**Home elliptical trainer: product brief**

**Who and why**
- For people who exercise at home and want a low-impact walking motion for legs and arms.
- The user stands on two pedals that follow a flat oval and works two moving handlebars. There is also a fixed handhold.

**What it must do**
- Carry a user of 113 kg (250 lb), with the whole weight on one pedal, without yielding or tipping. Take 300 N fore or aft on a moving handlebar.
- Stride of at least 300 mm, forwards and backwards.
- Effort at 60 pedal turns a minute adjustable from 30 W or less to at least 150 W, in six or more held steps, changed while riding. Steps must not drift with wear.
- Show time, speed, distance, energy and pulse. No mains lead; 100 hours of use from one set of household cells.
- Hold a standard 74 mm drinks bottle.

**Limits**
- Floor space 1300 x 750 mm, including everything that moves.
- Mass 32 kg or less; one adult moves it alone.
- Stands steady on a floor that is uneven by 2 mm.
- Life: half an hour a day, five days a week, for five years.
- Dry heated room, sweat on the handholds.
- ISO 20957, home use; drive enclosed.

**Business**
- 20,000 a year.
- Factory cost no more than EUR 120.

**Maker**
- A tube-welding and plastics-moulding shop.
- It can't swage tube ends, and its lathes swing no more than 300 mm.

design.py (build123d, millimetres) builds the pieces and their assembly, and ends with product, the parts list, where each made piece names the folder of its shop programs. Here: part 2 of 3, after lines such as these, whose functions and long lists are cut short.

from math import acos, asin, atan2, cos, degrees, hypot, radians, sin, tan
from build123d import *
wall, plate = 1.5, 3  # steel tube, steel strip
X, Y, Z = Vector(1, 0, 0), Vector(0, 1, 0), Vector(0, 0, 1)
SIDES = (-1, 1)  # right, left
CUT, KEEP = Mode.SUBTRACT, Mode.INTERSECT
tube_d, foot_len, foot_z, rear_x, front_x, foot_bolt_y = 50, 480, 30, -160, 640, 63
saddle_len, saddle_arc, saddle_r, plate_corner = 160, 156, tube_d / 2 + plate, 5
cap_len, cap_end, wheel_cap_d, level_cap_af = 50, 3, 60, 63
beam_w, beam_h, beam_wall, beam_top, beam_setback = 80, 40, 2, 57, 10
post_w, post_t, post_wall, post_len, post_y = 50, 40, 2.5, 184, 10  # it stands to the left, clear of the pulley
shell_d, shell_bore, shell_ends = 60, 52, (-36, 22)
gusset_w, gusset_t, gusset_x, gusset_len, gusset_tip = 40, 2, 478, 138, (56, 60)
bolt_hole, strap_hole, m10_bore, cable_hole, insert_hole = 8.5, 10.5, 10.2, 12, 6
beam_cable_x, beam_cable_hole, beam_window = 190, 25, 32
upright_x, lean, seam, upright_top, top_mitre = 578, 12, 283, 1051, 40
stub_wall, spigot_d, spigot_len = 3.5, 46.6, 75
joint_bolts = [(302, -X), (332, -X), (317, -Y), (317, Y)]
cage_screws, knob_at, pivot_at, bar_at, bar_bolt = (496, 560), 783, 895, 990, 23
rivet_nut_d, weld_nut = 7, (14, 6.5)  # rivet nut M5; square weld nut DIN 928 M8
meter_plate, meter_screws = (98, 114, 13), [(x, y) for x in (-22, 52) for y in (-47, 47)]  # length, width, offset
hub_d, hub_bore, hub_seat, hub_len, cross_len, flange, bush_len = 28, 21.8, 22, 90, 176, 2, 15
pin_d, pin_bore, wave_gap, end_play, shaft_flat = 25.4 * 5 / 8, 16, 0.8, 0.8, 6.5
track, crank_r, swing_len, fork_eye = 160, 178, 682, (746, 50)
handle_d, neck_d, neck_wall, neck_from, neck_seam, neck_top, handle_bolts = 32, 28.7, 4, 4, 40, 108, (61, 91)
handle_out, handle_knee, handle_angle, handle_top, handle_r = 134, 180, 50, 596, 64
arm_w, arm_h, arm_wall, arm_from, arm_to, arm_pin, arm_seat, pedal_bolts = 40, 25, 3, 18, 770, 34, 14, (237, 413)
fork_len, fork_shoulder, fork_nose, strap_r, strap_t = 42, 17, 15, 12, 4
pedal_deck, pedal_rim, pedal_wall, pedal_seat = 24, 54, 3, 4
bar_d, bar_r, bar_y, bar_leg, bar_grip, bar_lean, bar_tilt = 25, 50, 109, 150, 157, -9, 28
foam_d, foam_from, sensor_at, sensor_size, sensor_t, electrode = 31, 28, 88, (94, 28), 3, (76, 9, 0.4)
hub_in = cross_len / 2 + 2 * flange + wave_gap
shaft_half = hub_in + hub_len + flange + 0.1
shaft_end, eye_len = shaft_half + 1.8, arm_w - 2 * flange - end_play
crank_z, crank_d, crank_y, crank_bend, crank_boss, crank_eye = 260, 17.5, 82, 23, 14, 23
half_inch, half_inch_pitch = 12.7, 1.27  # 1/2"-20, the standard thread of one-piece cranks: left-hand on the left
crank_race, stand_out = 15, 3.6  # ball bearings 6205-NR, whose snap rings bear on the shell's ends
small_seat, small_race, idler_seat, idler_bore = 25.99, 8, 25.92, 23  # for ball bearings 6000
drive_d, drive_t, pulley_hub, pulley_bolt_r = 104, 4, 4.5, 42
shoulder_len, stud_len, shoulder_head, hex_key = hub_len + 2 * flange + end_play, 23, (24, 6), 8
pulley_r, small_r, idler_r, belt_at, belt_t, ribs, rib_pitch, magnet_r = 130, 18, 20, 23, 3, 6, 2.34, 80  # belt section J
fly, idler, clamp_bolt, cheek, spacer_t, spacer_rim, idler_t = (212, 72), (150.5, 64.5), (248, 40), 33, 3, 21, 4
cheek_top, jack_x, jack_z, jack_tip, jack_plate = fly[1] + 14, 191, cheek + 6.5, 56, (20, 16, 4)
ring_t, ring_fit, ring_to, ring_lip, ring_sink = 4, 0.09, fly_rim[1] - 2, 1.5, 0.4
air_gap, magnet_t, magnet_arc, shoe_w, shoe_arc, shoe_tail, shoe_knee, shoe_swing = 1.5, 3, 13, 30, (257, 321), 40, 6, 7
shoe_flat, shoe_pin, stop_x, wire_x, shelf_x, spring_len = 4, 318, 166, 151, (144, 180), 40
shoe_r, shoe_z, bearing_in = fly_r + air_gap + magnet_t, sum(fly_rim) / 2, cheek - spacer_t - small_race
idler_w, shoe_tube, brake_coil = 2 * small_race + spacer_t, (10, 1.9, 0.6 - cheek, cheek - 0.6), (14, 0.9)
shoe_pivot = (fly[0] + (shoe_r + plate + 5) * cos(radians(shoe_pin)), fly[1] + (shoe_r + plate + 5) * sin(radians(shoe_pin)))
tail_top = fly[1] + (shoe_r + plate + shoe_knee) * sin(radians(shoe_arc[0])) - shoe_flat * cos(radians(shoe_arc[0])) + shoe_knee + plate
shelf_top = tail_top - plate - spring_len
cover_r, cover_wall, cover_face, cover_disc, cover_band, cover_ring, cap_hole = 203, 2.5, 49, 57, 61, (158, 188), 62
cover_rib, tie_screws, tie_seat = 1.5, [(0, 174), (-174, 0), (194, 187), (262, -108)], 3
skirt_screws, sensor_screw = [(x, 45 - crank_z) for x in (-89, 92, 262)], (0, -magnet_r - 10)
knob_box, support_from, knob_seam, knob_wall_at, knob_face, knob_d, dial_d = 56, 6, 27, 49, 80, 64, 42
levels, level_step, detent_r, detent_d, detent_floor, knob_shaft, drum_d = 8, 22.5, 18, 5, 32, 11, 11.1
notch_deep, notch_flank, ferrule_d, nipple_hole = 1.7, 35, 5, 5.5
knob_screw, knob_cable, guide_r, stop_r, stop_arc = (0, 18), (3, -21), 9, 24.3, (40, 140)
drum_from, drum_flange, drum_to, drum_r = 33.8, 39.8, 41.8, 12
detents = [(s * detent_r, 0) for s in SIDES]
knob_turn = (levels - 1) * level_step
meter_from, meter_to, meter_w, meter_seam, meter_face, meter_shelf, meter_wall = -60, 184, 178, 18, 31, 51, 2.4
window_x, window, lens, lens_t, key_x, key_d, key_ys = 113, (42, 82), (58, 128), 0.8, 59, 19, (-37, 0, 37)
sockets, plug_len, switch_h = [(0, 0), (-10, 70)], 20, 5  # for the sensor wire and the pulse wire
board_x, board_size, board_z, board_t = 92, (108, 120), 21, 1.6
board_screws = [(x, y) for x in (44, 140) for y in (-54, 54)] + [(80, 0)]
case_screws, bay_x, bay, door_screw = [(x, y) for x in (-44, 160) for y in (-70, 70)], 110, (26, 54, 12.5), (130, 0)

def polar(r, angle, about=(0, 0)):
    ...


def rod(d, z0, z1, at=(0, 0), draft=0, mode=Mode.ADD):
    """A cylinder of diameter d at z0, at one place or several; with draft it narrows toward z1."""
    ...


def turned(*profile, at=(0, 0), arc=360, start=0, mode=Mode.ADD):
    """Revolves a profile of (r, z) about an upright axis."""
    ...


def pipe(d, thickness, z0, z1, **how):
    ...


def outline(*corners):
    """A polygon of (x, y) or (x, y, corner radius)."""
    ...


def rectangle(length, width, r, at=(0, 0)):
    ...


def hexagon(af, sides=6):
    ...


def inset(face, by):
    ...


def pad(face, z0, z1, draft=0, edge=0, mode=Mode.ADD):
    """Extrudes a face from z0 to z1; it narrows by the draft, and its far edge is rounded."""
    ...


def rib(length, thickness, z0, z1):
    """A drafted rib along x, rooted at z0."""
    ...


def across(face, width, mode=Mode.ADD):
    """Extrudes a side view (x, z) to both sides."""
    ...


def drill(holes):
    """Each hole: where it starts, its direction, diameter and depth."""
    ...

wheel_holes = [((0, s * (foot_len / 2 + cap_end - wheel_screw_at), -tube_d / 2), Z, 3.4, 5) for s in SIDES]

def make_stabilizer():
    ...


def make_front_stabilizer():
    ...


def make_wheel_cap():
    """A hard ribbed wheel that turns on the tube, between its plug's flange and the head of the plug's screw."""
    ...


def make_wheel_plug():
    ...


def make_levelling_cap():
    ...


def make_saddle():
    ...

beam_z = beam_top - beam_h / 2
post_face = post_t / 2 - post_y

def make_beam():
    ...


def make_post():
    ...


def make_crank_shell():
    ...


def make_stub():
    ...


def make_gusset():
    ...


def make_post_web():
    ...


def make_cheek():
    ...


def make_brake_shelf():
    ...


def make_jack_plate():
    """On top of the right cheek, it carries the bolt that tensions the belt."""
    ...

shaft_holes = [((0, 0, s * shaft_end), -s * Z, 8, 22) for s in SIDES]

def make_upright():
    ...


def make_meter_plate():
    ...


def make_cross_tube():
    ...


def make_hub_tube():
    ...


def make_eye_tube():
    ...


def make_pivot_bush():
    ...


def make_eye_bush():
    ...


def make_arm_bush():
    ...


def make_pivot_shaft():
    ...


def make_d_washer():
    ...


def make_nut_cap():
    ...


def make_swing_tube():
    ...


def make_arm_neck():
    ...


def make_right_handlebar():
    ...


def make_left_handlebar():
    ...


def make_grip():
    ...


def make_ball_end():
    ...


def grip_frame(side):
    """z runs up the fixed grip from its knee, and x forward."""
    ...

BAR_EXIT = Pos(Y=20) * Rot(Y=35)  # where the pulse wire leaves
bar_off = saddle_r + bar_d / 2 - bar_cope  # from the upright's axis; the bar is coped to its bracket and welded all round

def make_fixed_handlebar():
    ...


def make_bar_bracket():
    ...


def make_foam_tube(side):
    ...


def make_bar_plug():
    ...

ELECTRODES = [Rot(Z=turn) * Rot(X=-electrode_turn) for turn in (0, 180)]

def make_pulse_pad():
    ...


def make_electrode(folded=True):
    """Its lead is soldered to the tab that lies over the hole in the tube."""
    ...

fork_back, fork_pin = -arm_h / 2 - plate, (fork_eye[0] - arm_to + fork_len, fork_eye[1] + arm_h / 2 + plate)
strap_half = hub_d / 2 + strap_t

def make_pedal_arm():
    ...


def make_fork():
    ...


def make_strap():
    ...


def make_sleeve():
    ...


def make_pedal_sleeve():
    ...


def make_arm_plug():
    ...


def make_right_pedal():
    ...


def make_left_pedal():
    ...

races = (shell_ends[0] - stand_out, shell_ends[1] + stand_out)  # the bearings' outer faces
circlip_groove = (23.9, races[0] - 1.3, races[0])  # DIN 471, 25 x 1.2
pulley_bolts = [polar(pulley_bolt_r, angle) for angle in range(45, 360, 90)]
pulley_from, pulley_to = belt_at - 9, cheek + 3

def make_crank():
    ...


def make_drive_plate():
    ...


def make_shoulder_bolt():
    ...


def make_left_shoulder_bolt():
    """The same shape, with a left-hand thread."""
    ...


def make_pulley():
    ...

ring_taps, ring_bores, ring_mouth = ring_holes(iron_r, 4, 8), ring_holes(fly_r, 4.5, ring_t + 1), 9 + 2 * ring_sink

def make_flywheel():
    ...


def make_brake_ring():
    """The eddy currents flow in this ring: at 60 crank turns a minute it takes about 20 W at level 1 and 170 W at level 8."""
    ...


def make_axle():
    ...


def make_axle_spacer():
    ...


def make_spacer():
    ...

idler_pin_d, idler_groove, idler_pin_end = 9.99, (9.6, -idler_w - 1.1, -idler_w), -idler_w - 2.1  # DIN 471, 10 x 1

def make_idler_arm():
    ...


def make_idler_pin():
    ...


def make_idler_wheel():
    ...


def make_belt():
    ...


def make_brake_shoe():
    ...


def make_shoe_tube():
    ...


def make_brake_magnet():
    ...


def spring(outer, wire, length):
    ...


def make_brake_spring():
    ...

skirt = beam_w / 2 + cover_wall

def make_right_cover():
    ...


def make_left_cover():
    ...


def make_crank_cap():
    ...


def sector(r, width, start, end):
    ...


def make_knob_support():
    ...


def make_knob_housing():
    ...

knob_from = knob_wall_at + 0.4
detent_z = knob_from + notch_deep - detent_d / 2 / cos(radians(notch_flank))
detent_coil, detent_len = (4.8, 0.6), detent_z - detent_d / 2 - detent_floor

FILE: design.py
def knob_body(t):
    r = knob_d / 2 - t
    with BuildPart() as p:
        pad(Face(Wire.make_circle(r)), knob_from, knob_face - t - bool(t) * 1.6, draft=2, edge=4 - t)
    return p.part


def make_knob():
    r, ceiling = knob_d / 2, knob_face - 3.9
    with BuildPart() as p:
        add(knob_body(0))
        with PolarLocations(r - 0.4, 16):
            add(rib(3.6, 6, knob_from, knob_face - 10))
        add(knob_body(2.4), mode=CUT)
        turned((detent_r - 1.6, ceiling), (detent_r - 1.3, knob_from), (detent_r + 1.3, knob_from), (detent_r + 1.6, ceiling))
        pad(sector(stop_r, 2.2, stop_arc[1], stop_arc[0] + 360 - knob_turn), knob_from, ceiling, draft=-0.5)  # its ends meet the stop
        vee = outline(*[(s * notch_deep / tan(radians(notch_flank)), knob_from) for s in SIDES], (0, knob_from + notch_deep))  # notches for two balls
        extrude([Rot(Z=level_step * k) * (Plane.YZ.offset(detent_r) * vee) for k in range(2 * levels)], 2.5, both=True, mode=CUT)
        rod(15, knob_from, ceiling, draft=-0.6)
        rod(knob_shaft - 0.15, knob_from, drum_to, draft=0.6)
        pad(rectangle(6.6, 6.6, 1.5), drum_to, drum_from + 0.2, draft=0.5)
        rod(2.3, drum_from, knob_from, mode=CUT)
        rod(7, 45, knob_face, draft=-1.5, mode=CUT)
        rod(dial_d + 0.2, knob_face - 1.6, knob_face, mode=CUT)
    return p.part


def make_dial():
    with BuildPart() as p:
        rod(dial_d, 0, 1.6)
        with PolarLocations(17, levels, 90 - knob_turn, knob_turn, endpoint=True):  # the tick at the top is the level
            with Locations((0, 0, 1.6)):
                Box(4.5, 1.6, 0.8, mode=CUT)
        pipe(24, 1.6, 1.2, 1.6, start=90 - knob_turn, arc=knob_turn, mode=CUT)
    return p.part


def make_cable_drum():
    with BuildPart() as p:
        rod(drum_d + 0.2, drum_flange, drum_from, draft=1)
        rod(2 * drum_r, drum_flange, drum_to)
        pad(rectangle(6.7, 6.7, 1.5), drum_to, drum_from, draft=0.5, mode=CUT)
        pad(Rot(Z=70) * rectangle(6, 1.6, 0.7, (drum_r + 0.4, 0)), drum_flange, drum_to, mode=CUT)  # the wire slips in, with its nipple behind
    return p.part


def make_detent_spring():
    return spring(*detent_coil, detent_len)


# ---- Bottle holder, in the upright's frame: it takes a standard 74 mm bottle, on screws 64 apart ----

cage_x, cage_r, cage_wall, cage_from, cage_back = -68, 40, 3, 467, -tube_d / 2
cage_top = [(-110, 520), (-100, 526), (-89, 540, 60), (-58, 567, 100), (-40, 589, 8), (-34, 589), (-30, 572), (-20, 572)]
cage_bottom = [(-20, cage_from), (-31.5, cage_from), (-33, 516, 50), (-46, 548, 16), (-88, 526, 80), (-100, 514), (-110, 512)]
cage_holes = [((cage_back, 0, z), -X, 5.5, 8) for z in cage_screws]


def cage_cone(r):
    with BuildPart() as p:
        rod(2 * r, 600, cage_from, (cage_x, 0), draft=1.7)
    return p.part


def cage_room(more=0):
    """Room for the bottle, and a flat track for the screws' heads."""
    with BuildPart() as p:
        add(cage_cone(cage_r + more))
        pad(Pos(X=more) * outline((cage_x, -32), (cage_back - cage_wall, -5), (cage_back - cage_wall, 5), (cage_x, 32)), cage_from, 600)
    return p.part


def make_bottle_holder():
    with BuildPart() as p:
        add(cage_cone(cage_r + cage_wall))
        pad(outline((cage_back - 12, -17), (cage_back, -6), (cage_back, 6), (cage_back - 12, 17)), cage_from, 600)
        add(cage_room(), mode=CUT)
        across(outline(*cage_top, *cage_bottom), 100, KEEP)
        pad(outline((-120, -20), (-90, -20), (-90, 20), (-120, 20)), cage_from, 600, draft=-0.6, mode=CUT)
        pad(outline((-27, -4), (-27, 4), (-39, 12), (-68, 5, 4), (-68, -5, 4), (-39, -12)), cage_from, cage_from + 4.2)
        drill(cage_holes)
    return p.part


# ---- Meter ----

meter_plan = [(meter_from, -meter_w / 2, 14), (meter_to, -meter_w / 2, 22), (meter_to, meter_w / 2, 22), (meter_from, meter_w / 2, 14)]
meter_side = [(meter_from - 5, 10), (meter_to + 5, 10), (meter_to + 5, meter_face - 6), (155, meter_face), (28, meter_face), (27, meter_shelf),
              (-9, meter_shelf), (-38, 40, 70), (meter_from - 5, 19.5)]
shelf_notch = [(10, -51, 3), (30, -63), (40, -63), (40, 63), (30, 63), (10, 51, 3)]
board_top = board_z + board_t


def meter_top_body(t):
    with BuildPart() as p:
        pad(inset(outline(*meter_plan), t), meter_seam - t, meter_shelf + 1, draft=3)
        across(inset(outline(*meter_side), t), 200, KEEP)
        pad(inset(outline(*shelf_notch), -t), meter_face - t, meter_shelf + 1, draft=-2, mode=CUT)
    return p.part


def make_meter_top():
    under, screws = meter_face - meter_wall, ((board_screws, board_top), (case_screws, meter_seam))
    with BuildPart() as bosses:
        for places, z in screws:
            rod(5.6, z, meter_shelf, places, draft=-0.6)
    with BuildPart() as p:
        add(meter_top_body(0))
        groove = extrude(Pos(-37, 0, 20) * rectangle(41, 5.6, 2.7), 40, dir=Z, mode=Mode.PRIVATE) - Pos(Z=-1) * p.part
        with GridLocations(0, 9.4, 1, 14):  # the apron's grooves
            add(groove, mode=CUT)
        add(meter_top_body(meter_wall) - bosses.part, mode=CUT)
        pad(rectangle(121, 168, 2, (90.5, 0)), meter_face - 0.5, meter_face, mode=CUT)
        pad(rectangle(lens[0] + 0.3, lens[1] + 0.3, 1, (window_x + 1, 0)), meter_face - 0.5 - lens_t, meter_face, mode=CUT)
        pad(rectangle(*window, 1, (window_x - 1, 0)), under, meter_face, mode=CUT)
        rod(key_d + 0.8, under, meter_face, [(key_x, y) for y in key_ys], mode=CUT)
        add([Pos(key_x + s * (key_d / 2 + 4), 0) * Rot(Z=90) * rib(84, 1.4, under + 0.5, board_top + 1.1) for s in SIDES])  # they hold the keypad down
        for places, z in screws:
            rod(2.3, z, under, places, mode=CUT)
    return p.part


def meter_base_body(t):
    with BuildPart() as p:
        pad(inset(outline(*meter_plan), t), meter_seam, meter_seam - 2)
        pad(inset(outline(*meter_plan), t), meter_seam - 2, t, draft=24)
        pad(rectangle(bay[0] + 2 * t, bay[1] + 2 * t, 1 + t, (bay_x, 0)), bay[2] + t + 1.8, -1, draft=-1, mode=CUT)
        pad(rectangle(41 + 2 * t, 62 + 2 * t, 3 + t, (bay_x + 4.5, 0)), 1.8 + t, -1, mode=CUT)
    return p.part


def make_meter_base():
    with BuildPart() as p:
        add(meter_base_body(0))
        add(meter_base_body(2), mode=CUT)
        rod(9.6, meter_seam, 1, case_screws, draft=-1)
        rod(3.2, 0, meter_seam, case_screws, mode=CUT)
        rod(6.2, meter_seam - 2.5, 0, case_screws, draft=-1, mode=CUT)
        rod(11, 1, 13, meter_screws, draft=1)
        rod(insert_hole, 0, 11, meter_screws, draft=0.6, mode=CUT)
        rod(6, 2, 11, door_screw, draft=1)
        rod(2.3, 0, 11, door_screw, mode=CUT)
        rod(6.2, 0, 2, sockets, mode=CUT)
        rod(9, bay[2], bay[2] + 4, (bay_x, 20), mode=CUT)  # for the cells' leads and their plug
    return p.part


def make_battery_door():
    with BuildPart() as p:
        pad(rectangle(40.5, 61.5, 3, (bay_x + 4.5, 0)), 0, 1.8)
        rod(3.2, 0, 1.8, door_screw, mode=CUT)
    return p.part


def make_window():
    with BuildPart() as p:
        pad(rectangle(*lens, 1), 0, lens_t)
    return p.part


def make_keypad():
    with BuildPart() as p:  # silicone: each key stands on a thin cone, over a tact switch on the board
        pad(rectangle(key_d + 11, 2 * key_ys[-1] + key_d + 7, 6), 0, 1.2)
        r, top = key_d / 2, meter_face + 2 - board_top
        for y in key_ys:
            turned((0, 0), (r + 2, 0), (r + 2, 1.2), (r, 3), (r - 0.2, top - 1), (r - 1.2, top), (0, top), at=(0, y))
            turned((0, 0), (r + 1.2, 0), (r + 1.2, 1), (r - 1, 2.8), (5.5, 2.8), (5.3, switch_h + 0.3), (0, switch_h + 0.3), at=(0, y), mode=CUT)
    return p.part


def make_board():
    with BuildPart() as p:
        pad(Pos(board_x, 0) * Face.make_rect(*board_size), 0, board_t)
        rod(3.2, 0, board_t, board_screws, mode=CUT)
    return p.part


# ---- Bought parts ----

def block(length, width, height, r=1):
    with BuildPart() as p:
        pad(rectangle(length, width, r), 0, height)
    return p.part


def washer(bore, outside, thickness, z=0, arc=360):
    with BuildPart() as p:
        pipe(outside, (outside - bore) / 2, z, z + thickness, arc=arc)
    return p.part


def arc_washer(r, t):
    with BuildPart() as p:
        with Locations(Pos(Z=-r) * Rot(X=90)):
            Cylinder(r + t, 20)
            Cylinder(r, 20, mode=CUT)
        pipe(17, 4.3, -5, 5, mode=KEEP)
    return p.part


def screw(d, length, head_d, head_h, drive="socket"):
    """A round head with a socket, a cross recess or a square neck; or a hexagon head, head_d across flats."""
    with BuildPart() as p:
        rod(d, -length, 0)
        if drive == "hexagon":
            pad(hexagon(head_d), 0, head_h)
        else:
            rod(head_d, 0, head_h)
            fillet(p.edges().sort_by(Axis.Z)[-1], 0.8 * head_h)
        if drive == "socket":
            pad(hexagon(0.62 * d), 0.4 * head_h, head_h, mode=CUT)
        if drive == "cross":
            with Locations([Pos(Z=head_h) * Rot(Z=a) for a in (0, 90)]):
                Box(d, d / 4, head_h, mode=CUT)
        if drive == "neck":
            pad(rectangle(d, d, 0.5), -4, 0)
    return p.part


def nut(d, af, height, collar=0, dome=False):
    with BuildPart() as p:
        pad(hexagon(af), 0, height)
        if collar:
            rod(0.94 * af, height, height + collar)
            fillet(p.edges().sort_by(Axis.Z)[-1], 0.46 * af if dome else 1)
        rod(d, 0, 9.6 if dome else height + collar, mode=CUT)
    return p.part


def clevis_pin():
    with BuildPart() as p:
        turned((0, 2), (5, 2), (5, 0), (3, 0), (3, -76), (0, -76))
        pipe(6, 1, -73.5, -72.7, mode=CUT)
    return p.part


def ring_screw():
    with BuildPart() as p:
        turned((0, 0), (4.48, 0), (2, -2.48), (2, -10), (0, -10))
        pad(hexagon(2.5), -1.5, 0, mode=CUT)
    return p.part


def square_nut():
    with BuildPart() as p:
        pad(rectangle(weld_nut[0], weld_nut[0], 1), 0, weld_nut[1])
        rod(8, 0, weld_nut[1], mode=CUT)
    return p.part


def crank_bearing(outer):
    """One ring of a 6205-NR; the outer face is z = 0."""
    with BuildPart() as p:
        if outer:
            pipe(shell_bore, 9.1, -crank_race, 0)
            pipe(57.9, 4, 0.1 - stand_out, 1.2 - stand_out)
        else:
            turned((16.8, 0), (13.3, 0), (12.5, -0.8), (12.5, -crank_race), (16.8, -crank_race))
    return p.part


def panel_socket():
    """For a 3.5 mm plug; it stands inside the panel on z = 0."""
    with BuildPart() as p:
        rod(8, 0, 13)
        rod(6, -4.5, 0)
        rod(3.5, -4.5, 10, mode=CUT)
    return p.part


def jack_plug():
    with BuildPart() as p:
        rod(3.5, 0, 14)
        rod(7, -plug_len, 0)
    return p.part


def adjuster():
    """The sheath sits in its head, and the wire runs through its stem."""
    with BuildPart() as p:
        turned((1, -20), (3, -20), (3, 0), (4.5, 0), (4.5, 10), (2.4, 10), (2.4, 2), (1, 2))
    return p.part


def cable_tie():
    with BuildPart() as p:
        for t, mode in ((1, Mode.ADD), (0, CUT)):
            pad(rectangle(post_w + 3.4 + 2 * t, post_t + 2 * t, 1.5 * post_wall + t, (1.7, post_y)), 0, 3.6, mode=mode)
    return p.part


def grommet(bore, hole, panel):
    with BuildPart() as p:
        pipe(hole + 3, (hole + 3 - bore) / 2, -panel - 1.5, 1.5)
        pipe(hole + 3, 1.5, -panel, 0, mode=CUT)
    return p.part


def plain_rod(d, z0, z1):
    with BuildPart() as p:
        rod(d, z0, z1)
    return p.part


def make_cell():
    with BuildPart() as p:
        rod(10.3, 0, 43.1)
        rod(3.7, 43.1, 44.3)
    return p.part


def make_cell_holder():
    with BuildPart() as p:
        pad(rectangle(bay[0] - 0.4, bay[1] - 0.4, 1), 0, bay[2])
        pad(rectangle(21.6, 44.3, 0.3), 0, 10.8, mode=CUT)
    return p.part


def make_reed_sensor():
    with BuildPart() as p:
        pad(rectangle(14, 16, 1, (0, 2)), 0, 1.5)
        pad(rectangle(23, 7, 1, (0, 10)), 0, 6)
        rod(3.2, 0, 1.5, mode=CUT)
    return p.part


# ---- Places ----

def toward(at, way, x=None):
    return Location(Plane(at, x_dir=x, z_dir=way))


def linkage(side):
    """Frames of the pedal arm and the swing arm, with the right crank down and the left one up."""
    pin, top = Vector(0, crank_z + side * crank_r), Vector(PIVOT.X, PIVOT.Z)
    link, span = hypot(*fork_eye), (top - pin).length
    angle = degrees(atan2(top.Y - pin.Y, top.X) - acos((link ** 2 + span ** 2 - swing_len ** 2) / (2 * link * span)))
    eye = Vector(polar(link, angle, (0, pin.Y)))
    return (Pos(0, side * track, pin.Y) * Rot(Y=degrees(atan2(fork_eye[1], fork_eye[0])) - angle),
            Pos(top.X, side * track, top.Y) * Rot(Y=degrees(atan2(top.X - eye.X, top.Y - eye.Y))))


UPRIGHT = Pos(upright_x, 0, beam_top) * Rot(Y=lean)
PIVOT = (UPRIGHT * Pos(Z=pivot_at)).position
DRIVE = Pos(Z=crank_z) * Rot(X=90)
FLY, IDLER = DRIVE * Pos(*fly), DRIVE * Pos(*idler)
FEET = [Pos(rear_x, 0, foot_z) * Rot(Y=45), Pos(front_x, 0, foot_z) * Rot(Y=-45)]
KNOB = UPRIGHT * toward((0, 0, knob_at), -X, -Y)
METER = UPRIGHT * Pos(Z=upright_top) * Rot(Y=-top_mitre) * Pos(Z=plate)
BAR = Pos((UPRIGHT * Pos(-bar_off, 0, bar_at)).position)
ARMS, SWINGS = zip(*map(linkage, SIDES))
CRANKS = [DRIVE, DRIVE * Rot(X=180)]
OUT = [toward((0, 0, 0), s * Y, X) for s in SIDES]  # z points out to that side
PADS = [BAR * grip_frame(s) * toward((0, 0, sensor_at), -X, Z) for s in SIDES]
FLIP = Rot(X=180)

if __name__ == "__main__":
    ends = [Pos(), FLIP]

    shaft = [Pos(PIVOT) * out for out in OUT]
    pins = [crank * Pos(0, -crank_r, crank_y) for crank in CRANKS]
    hubs = [at * Pos(Z=hub_in + hub_len / 2) for at in shaft] + [at * Pos(Z=crank_boss / 2 + shoulder_len / 2) for at in pins]
    eyes = [swing * Pos(Z=-swing_len) * out for swing, out in zip(SWINGS, OUT)]
    grip_tops = [swing * Pos(0, s * handle_out, handle_top) for swing, s in zip(SWINGS, SIDES)]
    foot_bolts = [foot * Pos(Y=s * foot_bolt_y) for foot in FEET for s in SIDES]
    joint = [UPRIGHT * toward((0, 0, z), side, side.cross(Z)) for z, side in joint_bolts]
    bar_bolts = [UPRIGHT * toward((0, 0, bar_at + s * bar_bolt), -X, Y) for s in SIDES]
    cage_bolts = [UPRIGHT * toward((0, 0, z), -X, Y) for z in cage_screws]
    knob_bolt = KNOB * Pos(*knob_screw) * FLIP * Pos(Z=tube_d / 2)
    handle_pins = [swing * toward((0, 0, z), X, Y) for swing in SWINGS for z in handle_bolts]
    arm_pins = [arm * Pos(arm_pin, 0) for arm in ARMS]
    pedal_pins = [arm * Pos(x, 0) for arm in ARMS for x in pedal_bolts]
    on_tubes = [at * Pos(Z=saddle_r) for at in foot_bolts] + [at * Pos(Z=tube_d / 2) for at in joint] + [at * Pos(Z=saddle_r) for at in bar_bolts]

    stop, tail, adjuster_z, tie_z = Pos(stop_x, -shoe_z, crank_z), Pos(wire_x, -shoe_z, crank_z), shelf_top - 13, 142
    fly_bearings = [FLY * Pos(Z=z) for z in (bearing_in, -bearing_in - small_race)] + [IDLER * Pos(Z=cheek - z) for z in (small_race, idler_w)]
    crank_bearings = [DRIVE * Pos(Z=races[1]), DRIVE * Pos(Z=races[0]) * FLIP]
    wheels = [FEET[1] * toward((0, s * (foot_len / 2 + cap_end), 0), s * Y, -Z) for s in SIDES]
    weld_nuts = [at * Pos(Z=(r ** 2 - (weld_nut[0] / 2) ** 2) ** 0.5) * FLIP  # inside the stub and the upright, and on the right cheek
                 for places, r in ((joint, tube_d / 2 - stub_wall), (bar_bolts, tube_d / 2 - wall)) for at in places] + [DRIVE * Pos(*clamp_bolt, cheek) * FLIP]
    ring_screws = [FLY * toward(Vector(at) + way * ring_sink, -way) for at, way, *_ in ring_bores]
    jack, plugs = Pos(jack_x, -jack_z, crank_z), [METER * Pos(*at, -2.5) for at in sockets]

    saddle, cheek_plate, hub_tube, pivot_bush = make_saddle(), make_cheek(), make_hub_tube(), make_pivot_bush()
    m8_washer, m10_washer, lock_washer = washer(8.4, 16, 1.6), washer(10.5, 20, 2), washer(8.2, 14.8, 2)
    m8_nut, m10_nut, acorn_nut = nut(8, 13, 6.8, 2.4), nut(10, 16, 8.4, 3), nut(8, 13, 6.4, 9.6, True)
    insert = washer(5, 6, 8, -8)
    button_screw, cover_screw, small_screw = screw(8, 16, 14, 4.4), screw(4.2, 16, 8, 3.5, "cross"), screw(2.9, 9.5, 5.5, 2.4, "cross")

    assembly = Compound(children=[
        make_beam(),  # Beam-1
        *[foot * toward((0, 0, 0), Y, -Z) * saddle for foot in FEET],  # Saddle
        Pos(0, post_y, beam_top) * make_post(),  # Crank post-1
        *[toward((x, 0, beam_top), X, Y) * make_post_web() for x in (-post_w / 2 - plate, post_w / 2)],  # Post web
        DRIVE * make_crank_shell(),  # Crank shell-1
        UPRIGHT * make_stub(),  # Stub-1
        toward((gusset_x, 0, beam_top + 2 * gusset_t * sin(radians(45))), X - Z, X + Z) * make_gusset(),  # Gusset-1
        *[DRIVE * Pos(Z=z) * cheek_plate for z in (cheek, -cheek - plate)],  # Cheek
        Pos(Z=crank_z + shelf_top - plate) * make_brake_shelf(),  # Brake shelf-1
        Pos(jack_x, 0, crank_z + cheek_top) * make_jack_plate(),  # Jack plate-1
        FEET[0] * make_stabilizer(),  # Stabilizer-1
        FEET[1] * make_front_stabilizer(),  # Front stabilizer-1
        *[toward((rear_x, s * (foot_len / 2 + cap_end), foot_z), s * Y, -s * X) * make_levelling_cap() for s in SIDES],  # Levelling cap
        *[at * make_wheel_cap() for at in wheels],  # Wheel cap
        *[at * make_wheel_plug() for at in wheels],  # Wheel plug
        *[FEET[1] * toward(at, -way) * cover_screw for at, way, *_ in wheel_holes],  # Wheel screw
        *[at * FLIP * Pos(Z=tube_d / 2) * screw(8, 65, 16, 3.5, "neck") for at in foot_bolts],  # Foot bolt
        *[at * arc_washer(saddle_r, 1.5) for at in on_tubes],  # Arc washer
        *[at * Pos(Z=z) * lock_washer for places, z in ((on_tubes, 1.5), (shaft, shaft_half + 4), (handle_pins, handle_d / 2 + 2)) for at in places],  # Lock washer
        *[at * Pos(Z=3.5) * acorn_nut for at in on_tubes[:4]] + [at * Pos(Z=handle_d / 2 + 4) * acorn_nut for at in handle_pins],  # Acorn nut
        *[at * Pos(Z=3.5) * button_screw for at in on_tubes[4:]],  # Button screw
        *[at * square_nut() for at in weld_nuts],  # Weld nut
        *[at * Pos(Z=tube_d / 2 - 9.3) * washer(5, 7, 9) for at in cage_bolts],  # Rivet nut M5
        *[Pos(x, 0, beam_top) * grommet(beam_cable_hole - 5, beam_cable_hole, beam_wall) for x in (beam_cable_x, upright_x)],  # Grommet

        UPRIGHT * make_upright(),  # Upright-1
        shaft[0] * make_cross_tube(),  # Cross tube-1
        METER * Pos(Z=-plate) * make_meter_plate(),  # Meter plate-1
        shaft[0] * make_pivot_shaft(),  # Pivot shaft-1
        *[at * Pos(Z=cross_len / 2 + flange) * washer(16.2, 26, wave_gap) for at in shaft],  # Wave washer
        *[at * Pos(Z=shaft_half) * make_d_washer() for at in shaft],  # D washer
        *[at * Pos(Z=shaft_half + 2) * washer(8.4, 24, 2) for at in shaft],  # Large washer
        *[at * Pos(Z=shaft_half + 6) * screw(8, 20, 13, 5.3, "hexagon") for at in shaft],  # Shaft bolt
        *[at * Pos(Z=shaft_half + 2) * make_nut_cap() for at in shaft],  # Nut cap
        *[at * hub_tube for at in hubs],  # Hub tube
        *[at * end * Pos(Z=hub_len / 2) * pivot_bush for at in hubs for end in ends] + [at * Pos(Z=cross_len / 2) * pivot_bush for at in shaft],  # Pivot bush
        *[swing * make_swing_tube() for swing in SWINGS],  # Swing tube
        *[swing * make_arm_neck() for swing in SWINGS],  # Arm neck
        *[at * make_eye_tube() for at in eyes],  # Eye tube
        *[at * end * Pos(Z=eye_len / 2) * make_eye_bush() for at in eyes for end in ends],  # Eye bush
        SWINGS[0] * make_right_handlebar(),  # Right handlebar-1
        SWINGS[1] * make_left_handlebar(),  # Left handlebar-1
        *[at * make_grip() for at in grip_tops],  # Grip
        *[at * make_ball_end() for at in grip_tops],  # Ball end
        *[at * FLIP * Pos(Z=handle_d / 2) * screw(8, 45, 16, 3.5, "neck") for at in handle_pins],  # Handlebar bolt
        *[at * Pos(Z=handle_d / 2) * arc_washer(handle_d / 2, 2) for at in handle_pins],  # Small arc washer

        *[arm * make_pedal_arm() for arm in ARMS],  # Pedal arm
        *[arm * Pos(arm_to - fork_len, 0, fork_back) * make_fork() for arm in ARMS],  # Fork
        *[arm * toward((x, 0, 0), way, Y) * make_arm_plug() for arm in ARMS for x, way in ((arm_from, -X), (arm_to, X))],  # Arm plug
        *[at * end * Pos(Z=arm_h / 2) * make_arm_bush() for at in arm_pins for end in ends],  # Arm bush
        *[arm * toward((-strap_half, -arm_w / 2, 0), X, Y) * make_strap() for arm in ARMS],  # Strap
        *[at * Pos(Z=strap_half + 2) * screw(10, 55, 17.5, 5.5) for at in arm_pins],  # Strap bolt
        *[at * end * Pos(Z=strap_half) * m10_washer for at in arm_pins for end in ends],  # Washer M10
        *[at * FLIP * Pos(Z=strap_half + 2) * m10_nut for at in arm_pins],  # Lock nut M10
        *[at * make_sleeve() for at in eyes],  # Sleeve
        *[at * Pos(Z=arm_w / 2 + plate + 1.6) * screw(8, 60, 14, 4.4) for at in eyes],  # Fork bolt
        ARMS[0] * make_right_pedal(),  # Right pedal-1
        ARMS[1] * make_left_pedal(),  # Left pedal-1
        *[at * make_pedal_sleeve() for at in pedal_pins],  # Pedal sleeve
        *[at * Pos(Z=arm_h / 2 + pedal_seat) * screw(8, 45, 13, 5.3, "hexagon") for at in pedal_pins],  # Pedal bolt
        *[at * end * Pos(Z=arm_w / 2 + plate) * m8_washer for at in eyes for end in ends] + [at * FLIP * Pos(Z=arm_h / 2) * m8_washer for at in pedal_pins],  # Washer M8
        *[at * FLIP * Pos(Z=arm_w / 2 + plate + 1.6) * m8_nut for at in eyes] + [at * FLIP * Pos(Z=arm_h / 2 + 1.6) * m8_nut for at in pedal_pins],  # Lock nut M8

        DRIVE * make_crank(),  # Crank-1
        DRIVE * Pos(Z=pulley_to) * make_drive_plate(),  # Drive plate-1
        *[at * crank_bearing(False) for at in crank_bearings],  # Crank bearing inner
        *[at * crank_bearing(True) for at in crank_bearings],  # Crank bearing outer
        DRIVE * Pos(Z=circlip_groove[2] - 1.2) * washer(circlip_groove[0], 30, 1.2, arc=330),  # Circlip-1
        DRIVE * make_pulley(),  # Pulley-1
        DRIVE * Pos(0, -magnet_r, 18) * plain_rod(10, 0, 4),  # Sensor magnet-1
        *[DRIVE * Pos(*at, pulley_to + drive_t) * screw(6, 20, 10, 4, "hexagon") for at in pulley_bolts],  # Pulley bolt
        *[DRIVE * Pos(*at, pulley_to - pulley_hub) * FLIP * washer(6.4, 18, 1.6) for at in pulley_bolts],  # Pulley washer
        *[DRIVE * Pos(*at, pulley_to - pulley_hub - 1.6) * FLIP * nut(6, 10, 5.2, 1.8) for at in pulley_bolts],  # Pulley nut
        pins[0] * Pos(Z=crank_boss / 2 + shoulder_len) * make_shoulder_bolt(),  # Shoulder bolt-1
        pins[1] * Pos(Z=crank_boss / 2 + shoulder_len) * make_left_shoulder_bolt(),  # Left shoulder bolt-1
        pins[0] * FLIP * Pos(Z=crank_boss / 2) * nut(half_inch, 19, 6, 2),  # Crank nut-1
        pins[1] * FLIP * Pos(Z=crank_boss / 2) * nut(half_inch, 19, 6, 2),  # Left crank nut-1
        FLY * make_flywheel(),  # Flywheel-1
        FLY * make_brake_ring(),  # Brake ring-1
        *[at * ring_screw() for at in ring_screws],  # Ring screw
        FLY * make_axle(),  # Axle-1
        *[at * washer(10, 15.1, small_race) for at in fly_bearings],  # Small bearing inner
        *[at * washer(15.3, 26, small_race) for at in fly_bearings],  # Small bearing outer
        *[FLY * end * Pos(Z=cheek - spacer_t) * make_axle_spacer() for end in ends],  # Axle spacer
        IDLER * Pos(Z=cheek + small_race - idler_w) * make_spacer(),  # Spacer-1
        *[FLY * end * Pos(Z=cheek + plate) * m10_nut for end in ends],  # Axle nut
        DRIVE * Pos(Z=cheek + plate) * make_idler_arm(),  # Idler arm-1
        DRIVE * Pos(*clamp_bolt, cheek + plate + idler_t) * button_screw,  # Clamp bolt-1
        jack * Pos(Z=jack_tip + 50) * screw(6, 50, 10, 4, "hexagon"),  # Jack bolt-1
        jack * Pos(Z=cheek_top + jack_plate[2]) * nut(6, 10, 5.2),  # Jack nut-1
        IDLER * Pos(Z=cheek - idler_w) * make_idler_wheel(),  # Idler wheel-1
        IDLER * Pos(Z=cheek) * make_idler_pin(),  # Idler pin-1
        IDLER * Pos(Z=cheek - idler_w - 1) * washer(idler_groove[0], 13.6, 1, arc=320),  # Idler circlip-1
        DRIVE * make_belt(),  # Belt-1
        FLY * Pos(Z=shoe_z) * make_brake_shoe(),  # Brake shoe-1
        DRIVE * Pos(*shoe_pivot) * make_shoe_tube(),  # Shoe tube-1
        *[FLY * Pos(Z=shoe_z) * Rot(Z=shoe_arc[0] + 3 + k * magnet_arc) * make_brake_magnet() for k in range(3)],  # Brake magnet
        DRIVE * Pos(*shoe_pivot, cheek + plate) * clevis_pin(),  # Shoe pin-1
        DRIVE * Pos(*shoe_pivot, cheek + plate - 73.5) * washer(4, 9.3, 0.7, arc=280),  # Shoe clip-1
        stop * Pos(Z=shelf_top) * make_brake_spring(),  # Brake spring-1
        stop * Pos(Z=tail_top) * screw(6, 55, 10, 4, "hexagon"),  # Stop bolt-1
        stop * Pos(Z=shelf_top - plate) * FLIP * nut(6, 10, 5.2),  # Stop nut-1
        tail * Pos(Z=adjuster_z) * FLIP * adjuster(),  # Cable adjuster-1
        *[tail * Pos(Z=z) * nut(6, 10, 5.2) for z in (shelf_top - plate - 5.2, shelf_top)],  # Adjuster nut
        Pos(Z=tie_z) * cable_tie(),  # Cable tie-1
        DRIVE * Pos(*sensor_screw, post_face) * make_reed_sensor(),  # Reed sensor-1
        DRIVE * Pos(*sensor_screw, post_face + 1.5) * screw(3, 6, 5.6, 2.4, "cross"),  # Sensor screw-1
        DRIVE * make_right_cover(),  # Right cover-1
        CRANKS[1] * make_left_cover(),  # Left cover-1
        *[crank * Pos(Z=cover_band) * make_crank_cap() for crank in CRANKS],  # Crank cap
        *[DRIVE * Pos(*at, tie_seat) * cover_screw for at in tie_screws] + [DRIVE * Pos(*at) * end * Pos(Z=skirt) * cover_screw for end in ends for at in skirt_screws],  # Cover screw

        KNOB * make_knob_support(),  # Knob support-1
        KNOB * make_knob_housing(),  # Knob housing-1
        KNOB * make_knob(),  # Knob-1
        KNOB * Pos(Z=knob_face - 1.6) * make_dial(),  # Dial-1
        KNOB * make_cable_drum(),  # Cable drum-1
        KNOB * Pos(Z=drum_from) * FLIP * washer(3.2, 15, 0.8),  # Drum washer-1
        *[KNOB * Pos(*at, detent_floor) * make_detent_spring() for at in detents],  # Detent spring
        *[KNOB * Pos(*at, detent_z) * Sphere(detent_d / 2) for at in detents],  # Detent ball
        knob_bolt * screw(5, 60, 9.5, 3.7, "cross"),  # Knob screw-1
        UPRIGHT * make_bottle_holder(),  # Bottle holder-1
        *[at * screw(5, 12, 9.5, 3.7, "cross") for at in [at * Pos(Z=tube_d / 2 + cage_wall) for at in cage_bolts] + [METER * Pos(*at, -plate) * FLIP for at in meter_screws]],  # Screw M5
        *[at * FLIP * insert for at in [KNOB * Pos(*knob_screw, knob_seam)] + [METER * Pos(*at) for at in meter_screws]],  # Insert

        BAR * make_fixed_handlebar(),  # Fixed handlebar-1
        UPRIGHT * Pos(Z=bar_at) * make_bar_bracket(),  # Bar bracket-1
        BAR * BAR_EXIT * Pos(Z=bar_d / 2 - 0.3) * grommet(4.5, 8, wall),  # Bar grommet-1
        BAR * make_foam_tube(-1),  # Right foam tube-1
        BAR * make_foam_tube(1),  # Left foam tube-1
        *[BAR * grip_frame(s) * Pos(Z=bar_grip) * make_bar_plug() for s in SIDES],  # Bar plug
        *[at * make_pulse_pad() for at in PADS],  # Pulse pad
        *[at * place * make_electrode() for at in PADS for place in ELECTRODES],  # Electrode
        *[at * FLIP * Pos(Z=bar_d / 2) * screw(2.9, 22, 5.5, 2.4, "cross") for at in PADS],  # Pad screw
        METER * make_meter_base(),  # Meter base-1
        *[METER * Pos(*at, 2) * panel_socket() for at in sockets],  # Socket
        *[METER * Pos(*at) * FLIP * nut(6, 8, 2) for at in sockets],  # Socket nut
        *[at * jack_plug() for at in plugs],  # Plug
        METER * make_meter_top(),  # Meter top-1
        METER * Pos(window_x + 1, 0, meter_face - 0.5 - lens_t) * make_window(),  # Window-1
        METER * Pos(key_x, 0, board_top) * make_keypad(),  # Keypad-1
        METER * Pos(Z=board_z) * make_board(),  # Board-1
        METER * Pos(window_x - 1, 0, board_top) * block(window[0] + 6, window[1] + 6, meter_face - meter_wall - board_top - 0.5),  # Display-1
        METER * Pos(bay_x, 0, 1.8) * make_cell_holder(),  # Cell holder-1
        *[METER * Pos(bay_x + s * 5.4, s * 22.15, 7.3) * Rot(X=s * 90) * make_cell() for s in SIDES],  # Cell
        METER * make_battery_door(),  # Battery door-1
        *[METER * Pos(*at, board_z) * FLIP * screw(2.9, 6.5, 5.5, 2.4, "cross") for at in board_screws],  # Board screw
        *[at * small_screw for at in [METER * Pos(*at, meter_seam - 2.5) * FLIP for at in case_screws] + [METER * Pos(*door_screw) * FLIP, KNOB * Pos(Z=drum_from - 0.8) * FLIP]],  # Small screw
    ])

    def n(name, *numbers):
        return [f"{name}-{k}" for k in numbers or (1,)]

    def upto(name, last, first=1):
        return n(name, *range(first, last + 1))

    def made(material, finish, *names, **more):
        return {name: {"folder": name.lower().replace(" ", "_"), "material": material, "finish": finish, **more} for name in names}

    def bought(what, finish="zinc steel", material="steel", thread=None, **more):
        threads = [{"male": thread[2] < 0, "d": thread[0], "pitch": thread[1], "from": [0, 0, 0], "to": [0, 0, thread[2]]}] if thread else []
        return {"bought": what, "finish": finish, "material": material, **({"threads": threads} if thread else {}), **more}

    def pedal_thread(male, left, start, length):
        return {"male": male, "d": half_inch, "pitch": half_inch_pitch, "left": left, "from": start, "to": Vector(start) + Z * length}

    def joined(kind, these, those):
        return [[a, b, kind] for a, b in zip(these, those * len(these) if len(those) == 1 else those)]

    def put(copies, way=Z, travel=60, **more):
        return {"put": copies, "from": Plane(way).z_dir if isinstance(way, Location) else way, "travel": travel, **more}

    def each(copies, ways, travel=40):
        return [put([copy], way, travel) for copy, way in zip(copies, ways)]

    def group(name, steps, way=Z, travel=150, **more):
        return [{"group": name, "steps": steps}, put(["@" + name], way, travel, **more)]

    def point(frame, *at):
        return (frame * Pos(*at)).position

    def via(frame, at, way, body="frame"):
        return [body, point(frame, *at), point(frame, *way) - frame.position]

    def swing_arm(k):
        out, swing = OUT[k - 1], SWINGS[k - 1]
        return group(f"swing arm {k}", [
            put(n("Hub tube", k)), put(n("Swing tube", k), swing * FLIP), put(n("Arm neck", k), swing), put(n("Eye tube", k), out),
            put(n("Pivot bush", 2 * k - 1) + n("Eye bush", 2 * k - 1), out), put(n("Pivot bush", 2 * k) + n("Eye bush", 2 * k), out * FLIP),
            put(n("Sleeve", k), out)], out)

    def pedal_arm(k):
        out, arm, side, forward = OUT[k - 1], ARMS[k - 1], ("Right", "Left")[k - 1], Plane(ARMS[k - 1]).x_dir
        return [
            *group(f"connector {k}", [put(n("Hub tube", k + 2)), put(n("Strap", k), -forward), put(n("Pivot bush", 2 * k + 3), out),
                                      put(n("Pivot bush", 2 * k + 4), out * FLIP)], out),
            put(n(("Shoulder bolt", "Left shoulder bolt")[k - 1]), out, 130), {"put": n(("Crank nut", "Left crank nut")[k - 1]), "path": [Plane(out).z_dir * -9.5, X * 40]},
            *group(f"pedal arm {k}", [put(n("Pedal arm", k)), put(n("Fork", k), arm * FLIP, 90), *each(n("Arm plug", 2 * k - 1, 2 * k), (-forward, forward)),
                                      *each(n("Arm bush", 2 * k - 1, 2 * k), (arm, arm * FLIP))], forward, 60),
            *each(n("Washer M10", 2 * k - 1, 2 * k) + n("Strap bolt", k) + n("Lock nut M10", k), (arm, arm * FLIP) * 2, 58),
            *each(n("Washer M8", 2 * k - 1, 2 * k) + n("Fork bolt", k) + n("Lock nut M8", k), (out, out * FLIP) * 2, 65),
            put(n("Pedal sleeve", 2 * k - 1, 2 * k), arm), put(n(side + " pedal"), arm), put(n("Pedal bolt", 2 * k - 1, 2 * k), arm),
            put(n("Washer M8", 2 * k + 3, 2 * k + 4), arm * FLIP, 20), put(n("Lock nut M8", 2 * k + 1, 2 * k + 2), arm * FLIP, 20),
            *group(f"handlebar {k}", [put(n(side + " handlebar")), put(n("Grip", k), SWINGS[k - 1], 300), put(n("Ball end", k), SWINGS[k - 1])], SWINGS[k - 1], 80),
            put(n("Handlebar bolt", 2 * k - 1, 2 * k), handle_pins[2 * k - 1] * FLIP), put(n("Small arc washer", 2 * k - 1, 2 * k), handle_pins[2 * k - 1]),
            put(n("Lock washer", 2 * k + 11, 2 * k + 12), handle_pins[2 * k - 1]), put(n("Acorn nut", 2 * k + 3, 2 * k + 4), handle_pins[2 * k - 1])]

    def along(*copies):
        return {"put": list(copies), "along": "Crank-1"}

    def bolted(first, last, fasteners):
        return [step for copies in (upto("Arc washer", last, first), upto("Lock washer", last, first), fasteners)
                for step in each(copies, on_tubes[first - 1:last], 25)]

    def up_the_frame(y, to):
        """The way of a cable through the beam and up the upright."""
        return [via(Pos(), (beam_cable_x, y, beam_top), X - Z), via(Pos(), (beam_cable_x + 50, y, beam_z), X), via(Pos(), (upright_x - 40, y, beam_z), X),
                via(UPRIGHT, (0, y, 0), Z), via(UPRIGHT, (0, y, to), Z)]

    steel, paint, black, grey = "mild steel S235", "#c4c7cb paint", "#45484d plastic", "#70757c plastic"
    brake_way = [via(tail, (0, 0, adjuster_z - 2), -Z), *up_the_frame(-2.6, knob_at - 70)]
    product = {
        "name": "Magnetic elliptical trainer",
        "yearly": 20000,
        "pieces": {
            **made(steel, paint, "Saddle", "Crank post", "Post web", "Crank shell", "Gusset", "Cheek", "Brake shelf", "Jack plate", "Stabilizer",
                   "Front stabilizer", "Upright", "Cross tube", "Meter plate", "Hub tube", "Arm neck", "Eye tube", "Right handlebar",
                   "Left handlebar", "Fork", "Fixed handlebar", "Bar bracket"),
            **made("structural steel S355", paint, "Beam", "Stub", "Swing tube", "Pedal arm", "Strap"),
            **made(steel, "zinc steel", "D washer", "Sleeve", "Pedal sleeve", "Idler arm", "Idler pin", "Brake shoe", "Shoe tube"),
            **made("aluminium 6063-T6", "aluminium", "Brake ring"),
            **made("steel C45", "zinc steel", "Pivot shaft", threads=[
                {"male": False, "d": 8, "pitch": 1.25, "from": at, "to": Vector(at) + way * deep} for at, way, _, deep in shaft_holes]),
            **made("steel C45", "blackened steel", "Axle"),
            **made("alloy steel 42CrMo4", "chrome", "Crank", threads=[
                pedal_thread(False, s < 0, [0, -s * crank_r, s * crank_y - crank_boss / 2], crank_boss) for s in SIDES]),
            **made(steel, "chrome", "Drive plate"),
            **made("bolt steel 23MnB4", "zinc steel", "Shoulder bolt", threads=[pedal_thread(True, False, [0, 0, -shoulder_len], -stud_len)]),
            **made("bolt steel 23MnB4", "brass", "Left shoulder bolt", threads=[pedal_thread(True, True, [0, 0, -shoulder_len], -stud_len)]),
            **made("sintered steel", "steel", "Pivot bush", "Eye bush", "Arm bush", "Axle spacer", "Spacer"),
            **made("cast iron", "black paint", "Flywheel", threads=[
                {"male": False, "d": d, "pitch": 0.7, "from": at, "to": Vector(at) + way * deep} for at, way, d, deep in ring_taps]),
            **made("spring steel", "steel", "Brake spring", "Detent spring"),
            **made("stainless steel 304", "stainless steel", "Electrode", set=True),
            **made("PA6-GF30", black, "Pulley", "Idler wheel"),
            **made("PP", black, "Wheel cap", "Wheel plug"),
            **made("PP", grey, "Right pedal", "Left pedal", "Bottle holder"),
            **made("rubber", "black rubber", "Levelling cap", "Bar plug", "Crank cap", "Nut cap", "Arm plug"),
            **made("HDPE", black, "Ball end"),
            **made("foam", "#3a3c40 foam", "Grip"),
            **made("ABS", "#989da4 plastic", "Right cover", "Left cover", "Dial"),
            **made("ABS", grey, "Knob", "Knob housing", "Knob support", "Pulse pad", "Meter top", "Meter base", "Battery door"),
            **made("acetal (POM)", "white plastic", "Cable drum"),
            **made("PC", "clear", "Window"),
            **made("silicone", "#c9ccd0 plastic", "Keypad"),
            **made("FR4", "green", "Board"),
            **{name: {"bought": what} for name, what in {
                "Acorn nut": "DIN1587 M8", "Button screw": "ISO7380 M8x16", "Wheel screw": "TAPPING 4.2x16", "Shaft bolt": "ISO4017 M8x20",
                "Strap bolt": "ISO7380 M10x55", "Washer M10": "ISO7089 M10", "Lock nut M10": "ISO10511 M10", "Fork bolt": "ISO7380 M8x60",
                "Pedal bolt": "ISO4017 M8x45", "Washer M8": "ISO7089 M8", "Lock nut M8": "ISO7040 M8", "Adjuster nut": "ISO4032 M6",
                "Pulley bolt": "ISO4017 M6x20", "Pulley nut": "ISO7040 M6", "Small bearing inner": "BEARING 6000",
                "Small bearing outer": "BEARING 6000", "Sensor magnet": "MAGNET 10x4", "Axle nut": "ISO10511 M10x1",
                "Jack bolt": "ISO4017 M6x50", "Jack nut": "ISO4032 M6", "Clamp bolt": "ISO7380 M8x16", "Shoe clip": "DIN6799 4", "Stop bolt": "ISO4017 M6x55",
                "Stop nut": "ISO4032 M6", "Cover screw": "TAPPING 4.2x16", "Detent ball": "BALL 5", "Knob screw": "ISO7045 M5x60",
                "Screw M5": "ISO7045 M5x12", "Insert": "INSERT M5x8", "Pad screw": "TAPPING 2.9x22", "Board screw": "TAPPING 2.9x6.5",
                "Small screw": "TAPPING 2.9x9.5", "Sensor screw": "ISO7045 M3x6", "Cell": "CELL AAA"}.items()},
            "Foot bolt": bought("carriage bolt M8 x 65", thread=(8, 1.25, -65)),
            "Handlebar bolt": bought("carriage bolt M8 x 45", thread=(8, 1.25, -45)),
            "Arc washer": bought("curved washer M8 for 50 mm tube"),
            "Small arc washer": bought("curved washer M8 for 32 mm tube"),
            "Lock washer": bought("spring lock washer DIN 127 M8"),
            "Large washer": bought("large washer ISO 7093 M8"),
            "Drum washer": bought("penny washer 3.2 x 15"),
            "Pulley washer": bought("large washer ISO 7093 M6"),
            "Wave washer": bought("wave spring washer 16.2 x 26 x 0.3, 2 high when free", "blackened steel", "spring steel"),
            "Weld nut": bought("square weld nut DIN 928 M8", paint, thread=(8, 1.25, weld_nut[1])),
            **{name: bought("ball bearing 6205-2ZNR 25 x 52 x 15 with snap ring", "steel") for name in ("Crank bearing inner", "Crank bearing outer")},
            "Rivet nut M5": bought("flush rivet nut M5", thread=(5, 0.8, 9)),
            "Crank nut": bought("thin nylon-insert nut 1/2-20 UNF", thread=(half_inch, half_inch_pitch, 6)),
            "Left crank nut": bought("thin nylon-insert nut 1/2-20 UNF left-hand", "brass", threads=[pedal_thread(False, True, [0, 0, 0], 6)]),
            "Circlip": bought("circlip DIN 471 25 x 1.2", "blackened steel", "spring steel", flexible=True),
            "Ring screw": bought("ISO10642 M4x10", "stainless steel", "stainless steel 304"),  # the magnets don't pull at it
            "Shoe pin": bought("clevis pin 6 x 76 with groove for an E-clip"),
            "Idler circlip": bought("circlip DIN 471 10 x 1", "blackened steel", "spring steel", flexible=True),
            "Socket": bought("3.5 mm four-pole panel socket, M6 x 0.5, with lead and plug", black, "brass", thread=(6, 0.5, -4.5)),
            "Socket nut": bought("panel nut M6 x 0.5", "nickel", "brass", thread=(6, 0.5, 2)),
            "Plug": bought("3.5 mm four-pole plug, moulded on its wire", black, "PVC", grams=3),
            "Cable adjuster": bought("Bowden cable adjuster M6 x 20", thread=(6, 1, -20)),
            "Cable tie": bought("cable tie 250 x 3.6", "white plastic", "PA6", flexible=True),
            "Grommet": bought("rubber grommet 20 x 25", "black rubber", "rubber"),
            "Bar grommet": bought("rubber grommet 4.5 x 8", "black rubber", "rubber"),
            "Belt": bought("V-ribbed belt 400 J6 (6 PJ 1016)", "black rubber", "rubber"),
            "Brake magnet": bought("neodymium arc magnet N35H 21 x 30 x 3", "nickel", "neodymium", grams=14),  # north and south face in by turns
            "Reed sensor": bought("reed switch sensor with flange and two-core lead, 10 V 10 mA", black, "ABS", grams=5),
            "Right foam tube": bought("NBR foam grip tube 23 x 30", "#3a3c40 foam", "foam"),
            "Left foam tube": bought("NBR foam grip tube 23 x 30", "#3a3c40 foam", "foam"),
            "Display": bought("segment LCD module 88 x 48, I2C, 3 V 0.2 mA", "#9fae9a plastic", "glass", grams=25),
            "Cell holder": bought("battery holder 2 x AAA in series, 3 V, with spring contacts and leads", black, "ABS", grams=6)},
        "bodies": {  # the pivot shaft may creep round in its bushes, the strap bolts swivel a little, and the keys sink 0.4 mm
            "frame": n("Beam"),
            "crank": [*[c for name in ("Crank", "Drive plate", "Circlip", "Pulley", "Sensor magnet", "Shoulder bolt", "Left shoulder bolt", "Crank nut",
                                       "Left crank nut") for c in n(name)], *n("Crank bearing inner", 1, 2),
                      *[c for name in ("Pulley bolt", "Pulley washer", "Pulley nut") for c in upto(name, 4)]],
            **{side + " wheel": n("Wheel cap", k) for k, side in ((1, "right"), (2, "left"))},
            **{side.lower() + " pedal arm": [
                *n(side + " pedal"), *n("Hub tube", k + 2), *n("Pivot bush", 2 * k + 3, 2 * k + 4), *n("Washer M8", 2 * k + 3, 2 * k + 4),
                *n("Lock nut M8", k, 2 * k + 1, 2 * k + 2),
                *[c for name in ("Pedal arm", "Fork", "Strap", "Strap bolt", "Lock nut M10", "Sleeve", "Fork bolt") for c in n(name, k)],
                *[c for name in ("Arm plug", "Arm bush", "Washer M10", "Washer M8", "Pedal bolt", "Pedal sleeve") for c in n(name, 2 * k - 1, 2 * k)]]
               for k, side in ((1, "Right"), (2, "Left"))},
            **{side.lower() + " swing arm": [
                *n(side + " handlebar"), *n("Acorn nut", 2 * k + 3, 2 * k + 4), *n("Lock washer", 2 * k + 11, 2 * k + 12),
                *[c for name in ("Hub tube", "Swing tube", "Arm neck", "Eye tube", "Grip", "Ball end") for c in n(name, k)],
                *[c for name in ("Pivot bush", "Eye bush", "Handlebar bolt", "Small arc washer") for c in n(name, 2 * k - 1, 2 * k)]]
               for k, side in ((1, "Right"), (2, "Left"))},
            "flywheel": n("Flywheel") + n("Brake ring") + upto("Ring screw", 4) + n("Small bearing outer", 1, 2),
            "idler": n("Idler wheel") + n("Small bearing outer", 3, 4),
            "shoe": n("Brake shoe") + n("Shoe tube") + upto("Brake magnet", 3),
            "knob": n("Knob") + n("Dial") + n("Cable drum") + n("Drum washer") + n("Small screw", 6),
            **{f"detent {k}": n("Detent ball", k) for k in (1, 2)}},
        "joins": [
            *joined("weld", n("Saddle", 1, 2) + n("Crank post") + n("Post web", 1, 2) + n("Stub") + n("Gusset") + n("Cheek", 1, 2), n("Beam")),  # MIG
            *joined("weld", n("Post web", 1, 2) + n("Idler pin"), n("Crank post") * 2 + n("Idler arm")),
            *joined("weld", n("Crank shell") + n("Gusset") + n("Cheek", 1, 2), n("Crank post") + n("Stub") + n("Brake shelf") * 2),
            *joined("weld", n("Cross tube") + n("Meter plate"), n("Upright")),
            *joined("weld", n("Swing tube", 1, 2) + n("Arm neck", 1, 2) + n("Strap", 1, 2), n("Hub tube", 1, 2, 1, 2, 3, 4)),
            *joined("weld", n("Eye tube", 1, 2) + n("Fork", 1, 2), n("Swing tube", 1, 2) + n("Pedal arm", 1, 2)),
            *joined("weld", n("Bar bracket") + n("Shoe tube"), n("Fixed handlebar") + n("Brake shoe")),
            *joined("weld", n("Drive plate") + n("Jack plate"), n("Crank") + n("Cheek")),
            *joined("weld", upto("Weld nut", 7), n("Stub") * 4 + n("Upright") * 2 + n("Cheek")),  # projection welds
            *joined("press", n("Levelling cap", 1, 2), n("Stabilizer")),  # the rear caps are turned to level it
            *joined("crimp", n("Rivet nut M5", 1, 2), n("Upright")),
            *joined("press", upto("Pivot bush", 10), n("Hub tube", 1, 1, 2, 2, 3, 3, 4, 4) + n("Cross tube") * 2),
            *joined("press", upto("Eye bush", 4), n("Eye tube", 1, 1, 2, 2)),
            *joined("press", upto("Arm bush", 4) + upto("Arm plug", 4), n("Pedal arm", 1, 1, 2, 2) * 2),
            *joined("press", n("Grip", 1, 2), n("Right handlebar") + n("Left handlebar")),
            *joined("press", n("Nut cap", 1, 2), n("Large washer", 1, 2)),
            *joined("snap", n("Crank cap", 1, 2) + n("Ball end", 1, 2), n("Right cover") + n("Left cover") + n("Right handlebar") + n("Left handlebar")),
            *joined("press", n("Crank bearing inner", 1, 2) + n("Plug", 1, 2), n("Crank") * 2 + n("Socket", 1, 2)),
            *joined("press", upto("Small bearing outer", 4), n("Flywheel") * 2 + n("Idler wheel") * 2),
            *joined("press", n("Brake ring"), n("Flywheel")),
            *joined("press", n("Bar plug", 1, 2) + n("Right foam tube") + n("Left foam tube"), n("Fixed handlebar")),
            *joined("press", upto("Insert", 5), n("Knob housing") + n("Meter base") * 4),  # their knurls are melted in
            *joined("glue", upto("Brake magnet", 3), n("Brake shoe")),
            *joined("stake", upto("Electrode", 4), n("Pulse pad", 1, 1, 2, 2)),
            *joined("glue", n("Sensor magnet") + n("Dial") + n("Window") + n("Cell holder"), n("Pulley") + n("Knob") + n("Meter top") + n("Meter base")),
            ["Display-1", "Board-1", "solder"], ["Cable tie-1", "Crank post-1", "tie"]],
        "joints": [  # the idler arm, the brake's stop bolt and the cable adjuster are set once and locked
            {"name": "crank", "type": "hinge", "on": "frame", "moves": "crank", "at": DRIVE.position, "axis": Y},
            *[joint for side, arm, swing in zip(("right", "left"), ARMS, SWINGS) for joint in (
                {"name": side + " pedal", "type": "hinge", "on": "crank", "moves": side + " pedal arm", "at": arm.position, "axis": Y},
                {"name": side + " swing", "type": "hinge", "on": "frame", "moves": side + " swing arm", "at": swing.position, "axis": Y})],
            *[{"name": side + " wheel", "type": "hinge", "on": "frame", "moves": side + " wheel", "at": at.position, "axis": Y}
              for side, at in zip(("right", "left"), wheels)],
            {"name": "flywheel", "type": "hinge", "on": "frame", "moves": "flywheel", "at": FLY.position, "axis": Y},
            {"name": "idler", "type": "hinge", "on": "frame", "moves": "idler", "at": IDLER.position, "axis": Y},
            {"name": "load", "type": "hinge", "on": "frame", "moves": "knob", "at": KNOB.position, "axis": Plane(KNOB).z_dir, "range": [0, knob_turn],
             "holds_by": ["Detent ball-1", "Knob-1"]},
            *[{"name": f"detent {k}", "type": "slide", "on": "frame", "moves": f"detent {k}", "at": point(KNOB, *at, detent_z),
               "axis": Plane(KNOB).z_dir, "range": [-1.4, 0]} for k, at in enumerate(detents, 1)],
            {"name": "brake", "type": "hinge", "on": "frame", "moves": "shoe", "at": point(DRIVE, *shoe_pivot), "axis": -Y, "range": [0, shoe_swing]}],
        "stops": [{"joint": "load", "at": at, "between": ["Knob-1", "Knob housing-1"]} for at in (0, knob_turn)] + [
            {"joint": "brake", "at": 0, "between": ["Brake shoe-1", "Stop bolt-1"]}],
        "loops": [{"between": [side + " pedal arm", side + " swing arm"], "at": eye.position, "axis": Y} for side, eye in zip(("right", "left"), eyes)],
        "couples": [
            {"follows": "flywheel", "drive": "crank", "between": ["Flywheel-1", "Pulley-1"], "belt": "Belt-1"},
            {"follows": "idler", "drive": "crank", "between": ["Idler wheel-1", "Pulley-1"], "belt": "Belt-1", "crossed": True},
            {"follows": "brake", "drive": "load", "ratio": shoe_swing / knob_turn, "cable": True}],
        "followers": [{"joint": f"detent {k}", "between": [f"Detent ball-{k}", "Knob-1"], "toward": 1} for k in (1, 2)],
        "springs": [
            {"copy": "Brake spring-1", "from": ["frame", point(stop, 0, 0, shelf_top)], "to": ["shoe", point(stop, 0, 0, shelf_top + spring_len)]},
            *[{"copy": f"Detent spring-{k}", "from": ["frame", point(KNOB, *at, detent_floor)],
               "to": [f"detent {k}", point(KNOB, *at, detent_floor + detent_len)]} for k, at in enumerate(detents, 1)]],
